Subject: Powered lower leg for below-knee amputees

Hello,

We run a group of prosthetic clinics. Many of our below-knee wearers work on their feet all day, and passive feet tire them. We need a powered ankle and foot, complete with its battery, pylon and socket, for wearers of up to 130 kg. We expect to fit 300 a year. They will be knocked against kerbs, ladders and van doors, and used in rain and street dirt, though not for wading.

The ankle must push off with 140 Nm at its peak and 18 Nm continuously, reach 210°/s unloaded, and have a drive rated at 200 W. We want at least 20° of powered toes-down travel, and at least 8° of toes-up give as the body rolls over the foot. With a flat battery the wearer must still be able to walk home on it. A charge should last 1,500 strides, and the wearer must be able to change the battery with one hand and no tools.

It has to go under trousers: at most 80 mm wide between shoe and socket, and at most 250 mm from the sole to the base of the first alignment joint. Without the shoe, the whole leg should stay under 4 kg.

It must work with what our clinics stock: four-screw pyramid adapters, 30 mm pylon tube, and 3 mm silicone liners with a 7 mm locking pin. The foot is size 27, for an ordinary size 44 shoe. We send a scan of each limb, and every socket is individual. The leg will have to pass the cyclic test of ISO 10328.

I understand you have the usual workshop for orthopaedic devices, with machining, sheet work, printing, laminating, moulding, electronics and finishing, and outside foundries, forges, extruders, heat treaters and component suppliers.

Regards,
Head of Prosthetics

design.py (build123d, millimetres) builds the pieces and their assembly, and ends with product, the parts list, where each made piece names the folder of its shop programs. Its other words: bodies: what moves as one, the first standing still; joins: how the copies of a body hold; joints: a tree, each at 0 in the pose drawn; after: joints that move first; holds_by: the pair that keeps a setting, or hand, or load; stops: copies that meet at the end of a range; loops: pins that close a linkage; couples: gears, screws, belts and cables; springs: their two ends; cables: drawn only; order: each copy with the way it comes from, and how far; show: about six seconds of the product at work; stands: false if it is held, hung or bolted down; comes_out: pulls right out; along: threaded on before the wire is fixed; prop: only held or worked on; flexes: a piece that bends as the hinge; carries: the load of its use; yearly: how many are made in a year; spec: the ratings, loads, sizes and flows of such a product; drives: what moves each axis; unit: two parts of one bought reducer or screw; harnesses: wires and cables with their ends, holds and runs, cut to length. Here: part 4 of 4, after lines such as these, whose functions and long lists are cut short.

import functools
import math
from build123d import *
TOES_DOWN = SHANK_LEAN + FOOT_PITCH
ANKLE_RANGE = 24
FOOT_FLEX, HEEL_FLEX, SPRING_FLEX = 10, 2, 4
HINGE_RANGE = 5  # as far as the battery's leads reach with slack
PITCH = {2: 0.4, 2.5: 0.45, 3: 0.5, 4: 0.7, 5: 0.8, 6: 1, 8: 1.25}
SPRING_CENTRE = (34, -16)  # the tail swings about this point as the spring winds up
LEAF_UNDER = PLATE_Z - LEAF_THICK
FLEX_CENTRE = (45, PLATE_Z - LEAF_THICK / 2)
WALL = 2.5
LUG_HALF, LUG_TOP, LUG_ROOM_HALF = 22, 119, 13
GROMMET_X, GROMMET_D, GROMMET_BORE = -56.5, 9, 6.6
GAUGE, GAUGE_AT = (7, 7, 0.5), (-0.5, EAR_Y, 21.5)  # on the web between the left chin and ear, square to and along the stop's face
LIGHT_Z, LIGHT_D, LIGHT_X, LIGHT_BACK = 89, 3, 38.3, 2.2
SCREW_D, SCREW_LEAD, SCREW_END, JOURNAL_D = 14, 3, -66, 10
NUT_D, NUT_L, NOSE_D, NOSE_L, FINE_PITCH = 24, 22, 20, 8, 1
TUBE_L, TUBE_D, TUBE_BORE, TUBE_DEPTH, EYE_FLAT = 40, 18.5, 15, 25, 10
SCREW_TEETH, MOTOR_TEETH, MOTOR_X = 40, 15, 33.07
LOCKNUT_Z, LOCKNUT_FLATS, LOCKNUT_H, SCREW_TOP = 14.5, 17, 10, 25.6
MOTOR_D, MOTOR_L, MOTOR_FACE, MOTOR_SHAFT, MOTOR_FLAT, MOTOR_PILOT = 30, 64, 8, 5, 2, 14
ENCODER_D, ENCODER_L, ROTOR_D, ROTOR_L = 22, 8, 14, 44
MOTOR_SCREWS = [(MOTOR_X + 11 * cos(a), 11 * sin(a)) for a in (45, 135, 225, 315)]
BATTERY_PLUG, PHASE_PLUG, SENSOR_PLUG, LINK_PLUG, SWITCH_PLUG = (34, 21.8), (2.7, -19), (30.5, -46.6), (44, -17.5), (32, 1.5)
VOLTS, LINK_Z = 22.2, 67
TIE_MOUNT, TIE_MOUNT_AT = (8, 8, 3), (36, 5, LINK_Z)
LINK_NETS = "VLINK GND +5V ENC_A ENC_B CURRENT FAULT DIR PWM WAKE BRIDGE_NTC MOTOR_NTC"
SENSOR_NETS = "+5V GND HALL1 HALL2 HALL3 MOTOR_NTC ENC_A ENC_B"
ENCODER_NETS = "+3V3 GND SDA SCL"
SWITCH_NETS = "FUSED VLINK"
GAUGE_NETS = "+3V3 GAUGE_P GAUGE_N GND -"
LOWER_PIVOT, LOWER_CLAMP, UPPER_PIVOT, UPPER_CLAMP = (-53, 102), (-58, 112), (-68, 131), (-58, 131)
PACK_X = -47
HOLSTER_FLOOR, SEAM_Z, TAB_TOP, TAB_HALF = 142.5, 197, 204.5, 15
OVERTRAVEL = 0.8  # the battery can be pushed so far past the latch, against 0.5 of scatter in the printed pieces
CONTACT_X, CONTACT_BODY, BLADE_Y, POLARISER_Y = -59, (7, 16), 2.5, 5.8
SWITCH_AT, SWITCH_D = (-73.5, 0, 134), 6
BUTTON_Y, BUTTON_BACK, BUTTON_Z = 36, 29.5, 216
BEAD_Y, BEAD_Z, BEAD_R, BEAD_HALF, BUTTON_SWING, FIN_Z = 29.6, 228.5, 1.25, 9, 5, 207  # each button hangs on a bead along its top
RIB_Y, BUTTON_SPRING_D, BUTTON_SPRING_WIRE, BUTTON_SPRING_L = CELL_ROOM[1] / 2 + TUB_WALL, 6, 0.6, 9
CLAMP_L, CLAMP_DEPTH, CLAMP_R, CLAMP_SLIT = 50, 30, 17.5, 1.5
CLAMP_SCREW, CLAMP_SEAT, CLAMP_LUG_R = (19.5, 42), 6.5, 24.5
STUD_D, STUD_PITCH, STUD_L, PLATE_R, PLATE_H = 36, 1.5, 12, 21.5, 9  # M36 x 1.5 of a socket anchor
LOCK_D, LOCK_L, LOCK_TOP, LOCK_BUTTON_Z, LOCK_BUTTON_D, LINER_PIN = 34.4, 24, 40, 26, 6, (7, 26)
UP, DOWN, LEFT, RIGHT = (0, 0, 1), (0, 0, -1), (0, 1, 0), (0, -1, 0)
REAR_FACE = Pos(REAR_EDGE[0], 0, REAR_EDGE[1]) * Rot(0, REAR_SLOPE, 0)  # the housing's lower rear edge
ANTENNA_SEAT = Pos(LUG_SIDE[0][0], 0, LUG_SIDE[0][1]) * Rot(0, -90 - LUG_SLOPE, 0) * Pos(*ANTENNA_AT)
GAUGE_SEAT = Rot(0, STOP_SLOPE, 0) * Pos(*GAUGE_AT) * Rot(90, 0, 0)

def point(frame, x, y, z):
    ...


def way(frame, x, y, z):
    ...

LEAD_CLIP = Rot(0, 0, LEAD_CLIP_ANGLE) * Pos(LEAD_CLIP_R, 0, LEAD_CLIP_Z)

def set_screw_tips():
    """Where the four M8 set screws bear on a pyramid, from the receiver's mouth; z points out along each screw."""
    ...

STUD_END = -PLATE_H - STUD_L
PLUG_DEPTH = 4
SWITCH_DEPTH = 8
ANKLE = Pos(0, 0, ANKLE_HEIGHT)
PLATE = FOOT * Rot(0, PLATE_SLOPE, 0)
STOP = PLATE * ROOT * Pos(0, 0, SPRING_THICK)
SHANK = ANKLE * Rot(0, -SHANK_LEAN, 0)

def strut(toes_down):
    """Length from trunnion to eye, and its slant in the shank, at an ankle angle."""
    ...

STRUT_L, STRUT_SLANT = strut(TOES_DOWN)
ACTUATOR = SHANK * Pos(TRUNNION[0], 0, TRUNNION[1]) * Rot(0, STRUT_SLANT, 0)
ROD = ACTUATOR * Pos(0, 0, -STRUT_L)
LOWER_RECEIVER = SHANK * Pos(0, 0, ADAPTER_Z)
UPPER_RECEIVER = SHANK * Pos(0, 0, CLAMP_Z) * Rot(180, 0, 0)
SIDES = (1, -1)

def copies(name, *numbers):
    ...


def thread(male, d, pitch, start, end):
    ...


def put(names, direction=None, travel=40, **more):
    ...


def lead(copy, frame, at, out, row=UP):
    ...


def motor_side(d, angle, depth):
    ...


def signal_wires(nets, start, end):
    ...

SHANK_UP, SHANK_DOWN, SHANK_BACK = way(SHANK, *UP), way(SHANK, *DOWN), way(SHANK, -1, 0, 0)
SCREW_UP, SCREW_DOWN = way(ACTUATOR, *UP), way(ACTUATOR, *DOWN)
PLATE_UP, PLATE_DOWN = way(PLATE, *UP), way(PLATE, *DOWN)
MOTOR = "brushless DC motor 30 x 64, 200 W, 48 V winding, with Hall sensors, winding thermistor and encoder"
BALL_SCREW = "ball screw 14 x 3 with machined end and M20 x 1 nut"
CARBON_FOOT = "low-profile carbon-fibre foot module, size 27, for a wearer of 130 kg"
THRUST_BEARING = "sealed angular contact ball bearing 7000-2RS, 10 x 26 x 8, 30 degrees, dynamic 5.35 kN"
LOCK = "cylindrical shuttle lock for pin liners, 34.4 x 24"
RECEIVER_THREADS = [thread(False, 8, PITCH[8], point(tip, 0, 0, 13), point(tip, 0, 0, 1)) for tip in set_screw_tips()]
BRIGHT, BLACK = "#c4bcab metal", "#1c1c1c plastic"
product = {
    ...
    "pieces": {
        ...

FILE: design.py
        "Tube clamp": {"bought": "four-screw tube clamp adapter, titanium, 30 mm, wearer to 150 kg", "finish": BRIGHT, "material": "titanium", "grams": 74,
                       "threads": [*RECEIVER_THREADS, thread(False, 5, PITCH[5], *((CLAMP_SCREW[0], y, CLAMP_SCREW[1]) for y in (-CLAMP_SLIT / 2, -11)))]},
        "Socket adapter": {"bought": "threaded pyramid adapter, titanium, M36 x 1.5, wearer to 150 kg", "finish": BRIGHT, "material": "titanium", "grams": 79,
                           "threads": [thread(True, STUD_D, STUD_PITCH, (0, 0, -PLATE_H - 3), (0, 0, STUD_END))]},
        "Toe leaf": {"bought": CARBON_FOOT, "finish": BLACK, "material": "carbon fibre", "grams": 88},
        "Heel leaf": {"bought": CARBON_FOOT, "finish": BLACK, "material": "carbon fibre", "grams": 45},
        "Motor": {"bought": MOTOR, "finish": "blackened steel", "material": "steel", "grams": 255,
                  "threads": [thread(False, 3, PITCH[3], (x - MOTOR_X, y, 0), (x - MOTOR_X, y, -5)) for x, y in MOTOR_SCREWS]},
        "Motor rotor": {"bought": MOTOR, "finish": "steel", "material": "steel", "grams": 60},
        "Ball screw": {"bought": BALL_SCREW, "finish": "steel", "material": "steel", "grams": 80,
                       "threads": [thread(True, JOURNAL_D, FINE_PITCH, (0, 0, SCREW_TOP), (0, 0, LOCKNUT_Z - 1))]},
        "Ball nut": {"bought": BALL_SCREW, "finish": "steel", "material": "steel", "grams": 60,
                     "threads": [thread(True, NOSE_D, FINE_PITCH, (0, 0, 0), (0, 0, -NOSE_L))]},
        "Belt": {"bought": "timing belt 3GT, 153 x 9", "finish": "black rubber", "material": "rubber", "grams": 3.5},
        "Pulley key": {"bought": "parallel key DIN 6885 A 3 x 3 x 8", "finish": "steel", "material": "steel", "grams": 0.5},
        "Locknut": {"bought": "locknut DIN 985 M10 x 1", "finish": "zinc steel", "material": "steel", "grams": 11,
                    "threads": [thread(False, JOURNAL_D, FINE_PITCH, (0, 0, 0), (0, 0, LOCKNUT_H))]},
        "Bush": {"bought": "PTFE-lined flanged bush, bronze-backed, 8 x 10 x 5.5, dynamic 3.9 kN", "finish": "bronze", "material": "bronze", "grams": 2},
        "Ankle bush": {"bought": "PTFE-lined flanged bush, bronze-backed, 15 x 17 x 9, static 26 kN, dynamic 14 kN", "finish": "bronze", "material": "bronze", "grams": 5},
        "Screw bearing inner ring": {"bought": THRUST_BEARING, "finish": "steel", "material": "steel", "grams": 6},
        "Screw bearing outer ring": {"bought": THRUST_BEARING, "finish": "steel", "material": "steel", "grams": 13},
        "Cell": {"bought": "lithium polymer pouch cell 603570, 3.7 V 1350 mAh 20 C", "finish": "aluminium", "grams": 31},
        "Battery socket": {"bought": "battery blade socket, 2-pole, polarised, with lead-ins, 30 V 20 A", "finish": "black plastic", "material": "PBT", "grams": 2},
        "Holster plug": {"bought": "battery blade plug, 2-pole, polarised, 30 V 20 A, with potted leads", "finish": "brass", "material": "PBT", "grams": 2},
        "Power switch": {"bought": "sealed latching push switch, 6 mm, 30 V 0.5 A, with potted leads", "finish": "black plastic", "material": "PBT", "grams": 1},
        "Front light": {"bought": "green indicator LED 3 mm with leads, 2 V 5 mA", "finish": "green plastic", "material": "PC", "grams": 0.3},
        "Tie mount": {"bought": "self-adhesive cable tie mount 8 x 8", "finish": "black plastic", "material": "PA6", "grams": 0.2},
        "Light pipe": {"bought": "light pipe 2.5 x 4.5", "finish": "clear", "material": "PC", "grams": 0.1},
        "Grommet": {"bought": "split rubber strain-relief grommet 6.6 x 9 x 2.5", "finish": "black rubber", "material": "rubber", "grams": 0.3},
        "Lead potting": {"bought": "soft two-part polyurethane potting resin", "finish": "black rubber", "material": "resin", "grams": 0.1},
        "Gap filler": {"bought": "two-part heat-conducting silicone gap filler", "finish": "grey rubber", "material": "silicone", "grams": 3},  # 2 W/m K
        "Antenna": {"bought": "sealed 2.4 GHz patch antenna for metal faces, 14 x 14 x 3, with 1.13 coax and U.FL plug", "finish": "black plastic", "material": "PC", "grams": 2},
        "Strain gauge": {"bought": "encapsulated full-bridge shear strain gauge for aluminium, 1000 ohm, with leads", "finish": "#b8742a plastic", "material": "PET", "grams": 0.1},
        "Shuttle lock": {"bought": LOCK, "finish": "black plastic", "material": "aluminium", "grams": 49,
                         "threads": [thread(False, LOCK_BUTTON_D, 1, (0, LOCK_D / 2, LOCK_BUTTON_Z), (0, 5, LOCK_BUTTON_Z))]},
        "Lock plunger": {"bought": LOCK, "finish": "black plastic", "material": "steel", "grams": 6,
                         "threads": [thread(True, LOCK_BUTTON_D, 1, (0, 0, 6), (0, 0, LOCK_D / 2 - 1))]},
        "Liner": {"bought": "silicone locking liner, 3 mm, with pin", "finish": "#b3a896 rubber", "material": "silicone", "grams": 210},
        "Sock": {"bought": "polyethylene fibre sock for carbon feet", "finish": "black rubber", "material": "fabric", "grams": 15},
        "Shoe": {"bought": "leather loafer, size 44", "finish": "#1a1816 plastic", "material": "leather", "grams": 420, "prop": True},
        "Encoder magnet": {"bought": "MAGNET 6x2.5"},
        "Leaf bolt": {"bought": "ISO10642 M5x18"},
        "Leaf washer": {"bought": "ISO7089 M5"},
        "Leaf nut": {"bought": "ISO7040 M5"},
        "Foot screw": {"bought": "ISO4017 M6x16", "finish": "#c9b458 metal"},  # class 10.9, yellow zinc, at 12.4 N m
        "Root screw": {"bought": "ISO4762 M6x30"},  # class 12.9, at 16 N m
        "Fulcrum pin": {"bought": "ISO2338 6x40"},
        "Clevis screw": {"bought": "ISO4762 M6x16", "finish": "zinc steel"},  # class 12.9, zinc flake, at 16 N m
        "Clevis clip": {"bought": "DIN6799 6"},
        "Housing dowel": {"bought": "ISO2338 3x10"},
        "Pyramid dowel": {"bought": "ISO2338 3x8"},
        "Pyramid screw": {"bought": "ISO7380 M5x10", "finish": "zinc steel"},  # class 10.9, zinc flake, at 5.5 N m
        "Top screw": {"bought": "ISO4762 M4x14", "finish": "blackened steel"},
        "Heel screw": {"bought": "ISO4762 M4x30", "finish": "blackened steel"},
        "Chin screw": {"bought": "ISO4762 M5x25", "finish": "blackened steel"},
        "Seam screw": {"bought": "ISO4762 M3x10", "finish": "blackened steel"},
        "Board screw": {"bought": "ISO4762 M2x4"},
        "Encoder screw": {"bought": "ISO4762 M2x6", "finish": "blackened steel"},
        "Cover screw": {"bought": "ISO7380 M2.5x6"},
        "Motor screw": {"bought": "ISO7380 M3x6"},
        "Pulley set screw": {"bought": "ISO4026 M3x6"},
        "Board spacer": {"bought": "NYLON M3"},
        "Sink screw": {"bought": "ISO7380 M3x10"},
        "Sink foot screw": {"bought": "ISO7380 M2.5x5"},
        "Hinge bar": {"bought": "ISO2338 4x50", "finish": "blackened steel"},
        "Hinge screw": {"bought": "ISO7380 M4x8", "finish": "blackened steel"},
        "Holster insert": {"bought": "INSERT M4x6"},
        "Clamp screw": {"bought": "ISO4762 M5x16"},
        "Collar screw": {"bought": "ISO4762 M5x16"},
        "Alignment screw": {"bought": "ISO4026 M8x12"},
    },
    "bodies": {
        "sole": ["Shoe-1", "Foot cover-1", "Sock-1", "Toe leaf-1", "Heel leaf-1", "Heel wedge-1",
                 *copies("Leaf bolt", 1, 2), *copies("Leaf washer", 1, 2), *copies("Leaf nut", 1, 2)],
        "foot": ["Foot structure-1", "Hard stop-1", "Stop pad-1", "Fulcrum pin-1", "Ankle shaft-1", "Encoder magnet-1",
                 "Foot plate-1", *copies("Foot screw", 1, 2), *copies("Root screw", 1, 2)],
        # The spring's tail goes with the clevis; its root stays clamped to the foot structure
        "clevis": ["Series spring-1", "Clevis-1", "Clevis pin-1", "Clevis clip-1", *copies("Clevis screw", 1, 2)],
        "shank": ["Left housing-1", "Right housing-1", "Heel screw-1", "Chin screw-1", "Pyramid cap-1", "Pyramid dowel-1", "Control board-1",
                  "Encoder board-1", "Encoder cap-1", "Stop cover-1", "Rear cover-1", "Front light-1", "Grommet-1", "Tube adapter-1", "Pylon tube-1",
                  "Tube clamp-1", "Clamp screw-1", "Socket adapter-1", "Socket anchor-1", "Socket collar-1", "Collar screw-1",
                  "Shuttle lock-1", "Lock plunger-1", "Socket-1", "Liner-1", "Tie mount-1",
                  "Pyramid cover-1", *copies("Pyramid screw", 1, 2, 3, 4), "Lead potting-1", "Antenna-1", "Strain gauge-1",
                  *copies("Ankle bush", 1, 2), *copies("Housing dowel", 1, 2), *copies("Top screw", 1, 2), *copies("Seam screw", 1, 2, 3, 4),
                  *copies("Trunnion pin", 1, 2), *copies("Board screw", 1, 2, 3), *copies("Encoder screw", 1, 2), *copies("Cover screw", 1, 2),
                  *copies("Hinge screw", 1, 2, 3, 4), *copies("Alignment screw", *range(1, 9))],
        "actuator": ["Actuator block-1", "Bearing retainer-1", "Bumper-1", "Boot-1", "Motor-1", "Belt-1", "Belt guard-1", "Drive board-1",
                     "Thermal pad-1", "Heat sink-1", *copies("Bush", 1, 2), *copies("Screw bearing outer ring", 1, 2), *copies("Motor screw", 1, 2, 3, 4),
                     *copies("Cover screw", 3, 4), *copies("Board spacer", 1, 2), *copies("Sink screw", 1, 2), "Sink foot screw-1",
                     "Gap filler-1", *copies("Gap pad", 1, 2)],
        "rod": ["Output tube-1", "Tube guard-1", "Ball nut-1", *copies("Bush", 3, 4)],
        "screw": ["Ball screw-1", "Pulley key-1", "Screw pulley-1", "Locknut-1", *copies("Screw bearing inner ring", 1, 2)],
        "rotor": ["Motor rotor-1", "Motor pulley-1", *copies("Pulley set screw", 1, 2)],
        "hinge": ["Left hinge link-1", "Right hinge link-1", "Hinge bar-1"],
        "holster": ["Holster-1", "Holster plug-1", "Seat pad-1", "Power switch-1", *copies("Holster insert", 1, 2, 3, 4), *copies("Hinge screw", 5, 6, 7, 8)],
        "battery": ["Battery tub-1", "Battery cap-1", "Battery board-1", "Battery socket-1", *copies("Cell", *range(1, 7)), *copies("Cell pad", 1, 2),
                    *copies("Swell pad", 1, 2), *copies("Edge pad", 1, 2), "Light pipe-1", *copies("Button spring", 1, 2)],
        "left button": ["Release button-1"],
        "right button": ["Release button-2"],
    },
    "joins": [
        ["Foot cover-1", "Shoe-1", "rests"],  # the shoe is pulled on and grips
        ["Heel wedge-1", "Heel leaf-1", "glue"],
        ["Stop pad-1", "Hard stop-1", "glue"], ["Fulcrum pin-1", "Foot structure-1", "press"], ["Ankle shaft-1", "Foot structure-1", "press"],
        ["Encoder magnet-1", "Ankle shaft-1", "glue"], ["Clevis pin-1", "Clevis-1", "press"],
        *[[f"{piece}-{n}", half, "press"] for piece in ("Ankle bush", "Trunnion pin") for n, half in ((1, "Left housing-1"), (2, "Right housing-1"))],
        *[[f"Housing dowel-{n}", "Left housing-1", "press"] for n in (1, 2)],
        ["Pyramid dowel-1", "Left housing-1", "press"], ["Pyramid cover-1", "Pyramid cap-1", "glue"], ["Left housing-1", "Grommet-1", "clamp"],
        ["Front light-1", "Left housing-1", "glue"], ["Tie mount-1", "Left housing-1", "glue"], ["Stop cover-1", "Right housing-1", "snap"],
        *[[piece, "Left housing-1", "glue"] for piece in ("Antenna-1", "Strain gauge-1")],
        ["Lead potting-1", "Grommet-1", "glue"], ["Motor pulley-1", "Motor rotor-1", "glue"], ["Tube guard-1", "Output tube-1", "glue"],
        *[[piece, "Actuator block-1", "glue"] for piece in ("Gap filler-1", "Gap pad-1", "Gap pad-2")],
        *[[f"Bush-{n}", "Actuator block-1", "press"] for n in (1, 2)], *[[f"Bush-{n}", "Output tube-1", "press"] for n in (3, 4)],
        ["Bumper-1", "Actuator block-1", "glue"], ["Boot-1", "Actuator block-1", "glue"], ["Thermal pad-1", "Heat sink-1", "glue"],
        *[[f"Holster insert-{n}", "Holster-1", "press"] for n in (1, 2, 3, 4)],  # knurled and melted in
        ["Holster plug-1", "Holster-1", "glue"], ["Power switch-1", "Holster-1", "glue"], ["Seat pad-1", "Holster-1", "glue"],
        *[["Hinge bar-1", f"{side} hinge link-1", "press"] for side in ("Left", "Right")],
        ["Battery socket-1", "Battery board-1", "solder"], *[[f"Cell-{n}", "Battery board-1", "solder"] for n in range(1, 7)],
        ["Cell pad-1", "Battery board-1", "glue"], ["Cell pad-2", "Cell-3", "glue"], ["Battery cap-1", "Battery tub-1", "glue"],
        *[[piece, "Battery tub-1", "glue"] for piece in ("Battery board-1", "Battery socket-1", "Light pipe-1")],
        ["Swell pad-1", "Cell-6", "glue"], ["Swell pad-2", "Cell-1", "glue"], *[[f"Edge pad-{k}", f"Cell-{n}", "glue"] for k in (1, 2) for n in range(1, 7)],
        ["Pylon tube-1", "Tube adapter-1", "glue"], ["Tube clamp-1", "Pylon tube-1", "clamp"],
        ["Socket anchor-1", "Socket-1", "glue"], ["Shuttle lock-1", "Socket anchor-1", "glue"], ["Socket collar-1", "Socket anchor-1", "clamp"],
    ],

    "joints": [
        # The toe leaf stays bolted to the foot structure and bends along its length
        {"name": "foot flex", "type": "hinge", "on": "sole", "moves": "foot", "at": point(PLATE, FLEX_CENTRE[0], 0, FLEX_CENTRE[1]), "axis": LEFT,
         "range": [-HEEL_FLEX, FOOT_FLEX], "flexes": "Toe leaf-1"},
        {"name": "ankle", "type": "hinge", "on": "foot", "moves": "shank", "at": point(ANKLE, 0, 0, 0), "axis": LEFT, "range": [TOES_DOWN - ANKLE_RANGE, TOES_DOWN]},
        # The motor winds the series spring up while the shank stands on its stop: the eye rises 5 mm at 140 N m
        {"name": "spring flex", "type": "hinge", "on": "foot", "moves": "clevis", "at": point(PLATE, SPRING_CENTRE[0], 0, SPRING_CENTRE[1]), "axis": LEFT,
         "range": [0, SPRING_FLEX], "flexes": "Series spring-1", "after": {"ankle": TOES_DOWN}},
        {"name": "trunnion", "type": "hinge", "on": "shank", "moves": "actuator", "at": point(ACTUATOR, 0, 0, 0), "axis": LEFT, "range": [-2, 0.5]},
        {"name": "stroke", "type": "slide", "on": "actuator", "moves": "rod", "at": point(ROD, 0, 0, TUBE_L), "axis": SCREW_DOWN,
         "range": [strut(ANKLE_RANGE)[0] - STRUT_L, strut(0)[0] - STRUT_L]},
        {"name": "screw", "type": "hinge", "on": "actuator", "moves": "screw", "at": point(ACTUATOR, 0, 0, 0), "axis": SCREW_UP},
        {"name": "rotor", "type": "hinge", "on": "actuator", "moves": "rotor", "at": point(ACTUATOR, MOTOR_X, 0, 0), "axis": SCREW_UP},
        {"name": "lower hinge", "type": "hinge", "on": "shank", "moves": "hinge", "at": point(SHANK, LOWER_PIVOT[0], 0, LOWER_PIVOT[1]), "axis": RIGHT,
         "range": [0, HINGE_RANGE], "holds_by": ["Hinge screw-3", "Left hinge link-1"]},
        {"name": "upper hinge", "type": "hinge", "on": "hinge", "moves": "holster", "at": point(SHANK, UPPER_PIVOT[0], 0, UPPER_PIVOT[1]), "axis": RIGHT,
         "range": [0, HINGE_RANGE], "holds_by": ["Hinge screw-7", "Left hinge link-1"]},
        {"name": "battery", "type": "slide", "on": "holster", "moves": "battery", "at": point(SHANK, PACK_X, 0, SEAM_Z), "axis": SHANK_UP,
         "range": [-OVERTRAVEL, SEAM_Z - HOLSTER_FLOOR], "comes_out": True, "holds_by": ["Release button-1", "Holster-1"],
         "after": {"left button": BUTTON_SWING, "right button": BUTTON_SWING}},
        *[{"name": name, "type": "hinge", "on": "battery", "moves": name, "at": point(SHANK, PACK_X, s * BEAD_Y, BEAD_Z), "axis": way(SHANK, -s, 0, 0),
           "range": [0, BUTTON_SWING]} for name, s in (("left button", 1), ("right button", -1))],
    ],
    "stops": [{"joint": "ankle", "at": TOES_DOWN, "between": ["Left housing-1", "Stop pad-1"]},
              {"joint": "battery", "at": -OVERTRAVEL, "between": ["Battery tub-1", "Holster-1"]},
              *[{"joint": name, "at": at, "between": [f"Release button-{n}", "Battery cap-1"]}
                for name, n in (("left button", 1), ("right button", 2)) for at in (0, BUTTON_SWING)]],
    "loops": [{"between": ["rod", "clevis"], "at": point(ROD, 0, 0, 0), "axis": LEFT}],
    "couples": [{"follows": "screw", "drive": "stroke", "ratio": 360 / SCREW_LEAD, "between": ["Ball screw-1", "Ball nut-1"], "unit": True},
                {"follows": "rotor", "drive": "screw", "between": ["Motor pulley-1", "Screw pulley-1"], "belt": "Belt-1", "ratio": SCREW_TEETH / MOTOR_TEETH}],
    "springs": [{"copy": f"Button spring-{n}", "from": ["battery", point(SHANK, PACK_X, s * RIB_Y, BUTTON_Z)],
                 "to": [name, point(SHANK, PACK_X, s * (RIB_Y + BUTTON_SPRING_L), BUTTON_Z)]} for n, name, s in ((1, "left button", 1), (2, "right button", -1))],
    "drives": [{"joint": "ankle", "by": ["Motor-1", "Motor rotor-1"], "rated": 18, "peak": 140, "speed": 210, "brake": False}],
    # The wearer's limb holds it upright
    "stands": False,
    "harnesses": [
        {"name": "Phases", "after": "@drive unit",
         "ends": {"motor": lead("Motor-1", ACTUATOR, motor_side(MOTOR_D, -135, MOTOR_L - 3), (-0.5, -0.9, 0)), "drive": {"board": "Drive board-1", "ref": "J2"}},
         "runs": [["motor", 34, point(ACTUATOR, 18, -18, -55), point(ACTUATOR, 10, -22.5, -53), "drive"]],
         "wires": [[f"PHASE_{phase}", f"drive.{pin}", f"motor.{pin}", f"AWG18 silicone {colour}", 8.1]
                   for pin, phase, colour in ((1, "C", "white"), (2, "B", "black"), (3, "A", "red"))]},
        {"name": "Sensors", "after": "@drive unit",
         "ends": {"motor": lead("Motor-1", ACTUATOR, motor_side(ENCODER_D, -60, MOTOR_L + ENCODER_L / 2), (0.5, -0.9, 0)), "drive": {"board": "Drive board-1", "ref": "J3"}},
         "runs": [["motor", 26, point(ACTUATOR, 40, -14.5, -61), point(ACTUATOR, 35.5, -17, -62), point(ACTUATOR, SENSOR_PLUG[0], -17, -58), "drive"]],
         "wires": signal_wires(SENSOR_NETS, "drive", "motor")},
        {"name": "Encoder", "after": "Front light-1",
         "ends": {"sensor": {"board": "Encoder board-1", "ref": "J1"}, "control": {"board": "Control board-1", "ref": "J2"}},
         "runs": [["sensor", 29, point(SHANK, 0, 21.5, 26), point(SHANK, 0, 22, 36), "control"]],
         "wires": signal_wires(ENCODER_NETS, "sensor", "control")},
        {"name": "Light", "after": "Front light-1",
         "ends": {"light": lead("Front light-1", SHANK, (LIGHT_X - LIGHT_BACK, 0, LIGHT_Z), (-0.5, 1, 0)), "control": {"board": "Control board-1", "ref": "J3"}},
         "runs": [["light", 32, point(SHANK, 34.5, 10, 91), point(SHANK, 32, 19, 94), "control"]],
         "wires": signal_wires("LIGHT_A LIGHT_K", "control", "light")},
        {"name": "Gauge", "after": "Front light-1",
         "ends": {"gauge": lead("Strain gauge-1", SHANK * GAUGE_SEAT, (0, 0, GAUGE[2]), (-1, 1, 0.3), (1, 1, 0)), "control": {"board": "Control board-1", "ref": "J4"}},
         "runs": [["gauge", 28, point(SHANK, 7.5, 19.3, 30), point(SHANK, 7, 21.5, 39), "control"]],
         "wires": signal_wires(GAUGE_NETS, "control", "gauge")},
        {"name": "Antenna", "after": "Front light-1",
         "ends": {"antenna": lead("Antenna-1", SHANK * ANTENNA_SEAT, (0, 0, 0), DOWN, LEFT),
                  "control": {"board": "Control board-1", "ref": "J5", "exit": way(SHANK, -1, 0, 1)}},
         "runs": [["antenna", 57, point(SHANK, -46, 10, 102), point(SHANK, -42, 17, 90), "control"]],
         "cables": [{"kind": "coax 1.13", "d": 1.13, "from": "antenna", "to": "control"}]},
        # Plugged into the control board on the bench, and into the drive board while the right half is off
        {"name": "Link", "after": "Front light-1",
         "ends": {"drive": {"board": "Drive board-1", "ref": "J4", "after": "@left half"}, "control": {"board": "Control board-1", "ref": "J1"}},
         "holds": {"wall": {"tie": "Tie mount-1", "at": point(SHANK, TIE_MOUNT_AT[0] - TIE_MOUNT[2] - 1.8, *TIE_MOUNT_AT[1:]), "along": LEFT}},
         "runs": [["drive", 30, point(SHANK, 34, -11, LINK_Z), "wall", 22, point(SHANK, 30, 17, LINK_Z), "control"]],
         "wires": signal_wires(LINK_NETS, "drive", "control")},
        # Made up on the bench from the leads of the holster's plug and switch; its grommet is laid in the parting, and both its plugs go into the drive board's open face
        {"name": "Holster", "after": "Power switch-1",
         "ends": {"plug": {"on": "Holster plug-1", "by": "lead", "at": point(SHANK, CONTACT_X, 0, HOLSTER_FLOOR - PLUG_DEPTH), "out": SHANK_DOWN, "row": LEFT,
                           "pitch": 2 * BLADE_Y},
                  "switch": {"on": "Power switch-1", "by": "lead", "at": point(SHANK, SWITCH_AT[0] + SWITCH_DEPTH, *SWITCH_AT[1:]), "out": way(SHANK, 1, 0, -2),
                             "row": LEFT, "pitch": 2.5},
                  "drive": {"board": "Drive board-1", "ref": "J1", "after": "Grommet-1"}, "feed": {"board": "Drive board-1", "ref": "J5", "after": "Grommet-1"}},
         "holds": {"seal": {"by": "Grommet-1", "at": point(SHANK, GROMMET_X, 0, LUG_TOP - WALL / 2), "along": SHANK_DOWN, "after": "Grommet-1"},
                   "guard": {"by": "Belt guard-1", "at": point(ACTUATOR * LEAD_CLIP, 0, 0, 0), "along": way(ACTUATOR * LEAD_CLIP, *LEFT), "after": "Grommet-1"}},
         "runs": [["plug", 22.5, "seal"], ["switch", 23, point(SHANK, -62, 0, 126), "seal"],
                  ["seal", 49, *(point(SHANK, *p) for p in ((-52, -2, 107), (-44, -7, 107), (-36, -14, 114))), "guard"],
                  ["guard", 26.5, point(ACTUATOR, 0, -24, 19), "drive"],
                  ["guard", 52, *(point(ACTUATOR, *p) for p in ((0, -23, 14), (14, -22, 12), (29, -22, 11))), "feed"]],
         "wires": [["VBAT", "plug.1", "drive.2", "AWG16 silicone brown", 9.5], ["GND", "plug.2", "drive.1", "AWG16 silicone black", 9.5],
                   *signal_wires(SWITCH_NETS, "feed", "switch")]},
    ],
    "order": [
        put("Foot structure-1"),
        put("Series spring-1", way(PLATE, 1, 0, 0), 100),
        put("Hard stop-1", way(STOP, *UP)), put(copies("Root screw", 1, 2), way(STOP, *UP)), put("Stop pad-1", way(STOP, -1, 0, 0)),
        put("Clevis-1", PLATE_UP), put(copies("Clevis screw", 1, 2), PLATE_UP),
        put("Fulcrum pin-1", LEFT, 50), put("Ankle shaft-1", LEFT, 60), put("Encoder magnet-1", LEFT),
        {"group": "rod", "steps": [put("Output tube-1"), put("Tube guard-1", SCREW_DOWN), put("Bush-3", LEFT), put("Bush-4", RIGHT)]},
        {"group": "drive unit", "steps": [put("Heat sink-1"), put("Thermal pad-1", LEFT), put("Drive board-1", LEFT), put("Sink foot screw-1", LEFT)]},
        {"group": "actuator", "steps": [
            put("Actuator block-1"), put("Bush-1", LEFT), put("Bush-2", RIGHT),
            *[put([f"Screw bearing inner ring-{n}", f"Screw bearing outer ring-{n}"], SCREW_UP) for n in (1, 2)],
            put("Bearing retainer-1", SCREW_UP), put("Bumper-1", SCREW_DOWN), put(["Ball screw-1", "Ball nut-1"], SCREW_DOWN, 60),
            put("Pulley key-1", path=[way(ACTUATOR, 2, 0, 0), way(ACTUATOR, 0, 0, 40)]),
            put(["Motor-1", "Motor rotor-1"], SCREW_DOWN, 110), put(copies("Motor screw", 1, 2, 3, 4), SCREW_UP),
            put("Screw pulley-1", SCREW_UP), put("Locknut-1", SCREW_UP), put("Belt-1", SCREW_UP), put("Motor pulley-1", SCREW_UP),
            put("Pulley set screw-1", way(ACTUATOR, 1, 0, 0)), put("Pulley set screw-2", LEFT), put("Gap filler-1", in_place="poured"),
            put("Gap pad-1", LEFT), put("Gap pad-2", RIGHT), put("@rod", SCREW_DOWN), put("Boot-1", SCREW_DOWN, 90),
            put("Belt guard-1", SCREW_UP), put(copies("Cover screw", 3, 4), SCREW_UP),
            put(copies("Board spacer", 1, 2), RIGHT), put("@drive unit", RIGHT), put(copies("Sink screw", 1, 2), RIGHT)]},
        put("@actuator", SCREW_UP, 60), put("Clevis pin-1", RIGHT), put("Clevis clip-1", way(PLATE, -1, 0, 0)),
        {"group": "left half", "steps": [
            put("Left housing-1"), put("Ankle bush-1", RIGHT), put("Trunnion pin-1", RIGHT),
            put("Strain gauge-1", RIGHT), put("Antenna-1", way(SHANK * ANTENNA_SEAT, *UP)),
            put("Pyramid dowel-1", SHANK_UP),
            put(copies("Housing dowel", 1, 2), RIGHT), put("Control board-1", RIGHT), put(copies("Board screw", 1, 2, 3), RIGHT),
            put("Encoder board-1", LEFT), put("Encoder cap-1", LEFT), put(copies("Encoder screw", 1, 2), LEFT), put("Tie mount-1", RIGHT), put("Front light-1", RIGHT)]},
        put("@left half", LEFT),
        {"group": "left link", "steps": [put("Left hinge link-1"), put("Hinge bar-1", RIGHT)]},
        put("@left link", LEFT, 60), put(copies("Hinge screw", 1, 3), LEFT),
        {"group": "holster", "steps": [put("Holster-1"), put(copies("Holster insert", 1, 3), LEFT), put(copies("Holster insert", 2, 4), RIGHT),
                                       put("Holster plug-1", SHANK_UP, 80), put("Seat pad-1", SHANK_UP, 80), put("Power switch-1", SHANK_BACK)]},
        {"group": "cell stack", "steps": [put("Battery board-1"), put("Battery socket-1", SHANK_DOWN), put("Cell pad-1", SHANK_UP),
                                          *[put(f"Cell-{n}", SHANK_UP, 80) for n in range(1, 7)],
                                          put("Swell pad-1", LEFT), put("Swell pad-2", RIGHT), put("Edge pad-1", way(SHANK, 1, 0, 0)), put("Edge pad-2", SHANK_BACK),
                                          put("Cell pad-2", SHANK_UP)]},
        {"group": "left button", "steps": [put("Release button-1"), put("Button spring-1", RIGHT)]},
        {"group": "right button", "steps": [put("Release button-2"), put("Button spring-2", LEFT)]},
        {"group": "battery top", "steps": [put("Battery cap-1"), put("@left button", SHANK_DOWN), put("@right button", SHANK_DOWN)]},
        {"group": "battery", "steps": [put("Battery tub-1"), put("Light pipe-1", SHANK_DOWN), put("@cell stack", SHANK_UP, 70), put("@battery top", SHANK_UP)]},
        {"group": "pack", "steps": [put("@battery"), put("@holster", SHANK_DOWN, 70, aside={f"Release button-{n}": (0, -s * 1.8, 0) for n, s in enumerate(SIDES, 1)})]},
        put("@pack", RIGHT, 70), put(copies("Hinge screw", 5, 7), LEFT), put("Grommet-1", RIGHT),
        {"group": "right half", "steps": [put("Right housing-1"), put("Ankle bush-2", LEFT), put("Trunnion pin-2", LEFT)]},
        put("@right half", RIGHT),
        put(["Top screw-1", "Top screw-2", "Heel screw-1"], RIGHT, 50), put(["Chin screw-1", *copies("Seam screw", 1, 2, 3, 4)], LEFT, 50),
        # Cap and cover go in under the holster's overhang
        put("Pyramid cap-1", path=[way(SHANK, 0, 0, 5), way(SHANK, 75, 0, 0)]), put(copies("Pyramid screw", 1, 2, 3, 4), SHANK_UP, 20),
        put("Pyramid cover-1", path=[way(SHANK, 0, 0, 4), way(SHANK, 8, 0, 6), way(SHANK, 3, 0, 100)]),
        # The adapter hooks over the pyramid with its rear screw set; the other three lock it
        {"group": "adapter", "steps": [put("Tube adapter-1"), put("Alignment screw-3", way(LOWER_RECEIVER * set_screw_tips()[2], *UP), 15)]},
        put("@adapter", path=[way(SHANK, -2.2, 0, 8.5), way(SHANK, 0, 0, 7), way(SHANK, 60, 0, 0)]),
        *[put(f"Alignment screw-{n}", way(LOWER_RECEIVER * tip, *UP), 15) for n, tip in enumerate(set_screw_tips(), 1) if n != 3],
        put("Lead potting-1", in_place="poured"), put("Right hinge link-1", RIGHT), put(copies("Hinge screw", 2, 4, 6, 8), RIGHT),
        put("Rear cover-1", way(SHANK * REAR_FACE, -1, 0, 0), 50), put(copies("Cover screw", 1, 2), way(SHANK * REAR_FACE, *DOWN), 20),
        put("Stop cover-1", way(SHANK, 1, 0, 0.6), 70),
        put("Toe leaf-1", PLATE_DOWN), put("Foot plate-1", PLATE_DOWN), put(copies("Foot screw", 1, 2), PLATE_DOWN),
        put("Heel leaf-1", PLATE_DOWN), put(copies("Leaf bolt", 1, 2), PLATE_DOWN), put(copies("Leaf washer", 1, 2), PLATE_UP, 15), put(copies("Leaf nut", 1, 2), PLATE_UP, 15),
        put("Heel wedge-1", LEFT, 50),
        put("Sock-1", in_place="opened"), put("Foot cover-1", in_place="opened"),
        put("Pylon tube-1", SHANK_UP, 70), put("Tube clamp-1", SHANK_UP), put("Clamp screw-1", RIGHT),
        {"group": "socket", "steps": [put("Socket-1"), put("Socket anchor-1", SHANK_UP, 260), put("Shuttle lock-1", SHANK_DOWN, 50), put("Socket collar-1", SHANK_DOWN),
                                      put("Socket adapter-1", SHANK_DOWN), put("Collar screw-1", way(SHANK, 1, 0, 0)), put("Liner-1", SHANK_UP, 260),
                                      put("Lock plunger-1", LEFT)]},
        put("@socket", SHANK_UP),
        *[put(f"Alignment screw-{n}", way(UPPER_RECEIVER * tip, *UP), 15) for n, tip in enumerate(set_screw_tips(), 5)],
        put("Shoe-1", in_place="opened"),
    ],
    "show": 2 * [{"move": {"ankle": ankle, "foot flex": foot, "spring flex": spring}, "seconds": seconds}
                 for ankle, foot, spring, seconds in ((TOES_DOWN, 0, 0, 1), (TOES_DOWN, FOOT_FLEX / 2, SPRING_FLEX, 0.6), (TOES_DOWN - ANKLE_RANGE, 0, 0, 0.8), (0, 0, 0, 0.6))],
    "carries": [{"on": ["Socket-1"], "newtons": 1275}],
    "spec": {"grams": 3150, "volts": VOLTS, "watts": 200,
             "loads": [{"joint": "ankle", "newton_metres": 140},
                       {"on": "Toe leaf-1", "newtons": 1275, "way": UP, "at": point(PLATE, 125, 0, LEAF_UNDER)},
                       {"on": "Clevis-1", "newtons": 3600, "way": SCREW_UP, "at": point(ROD, 0, 0, 0)}]},
}
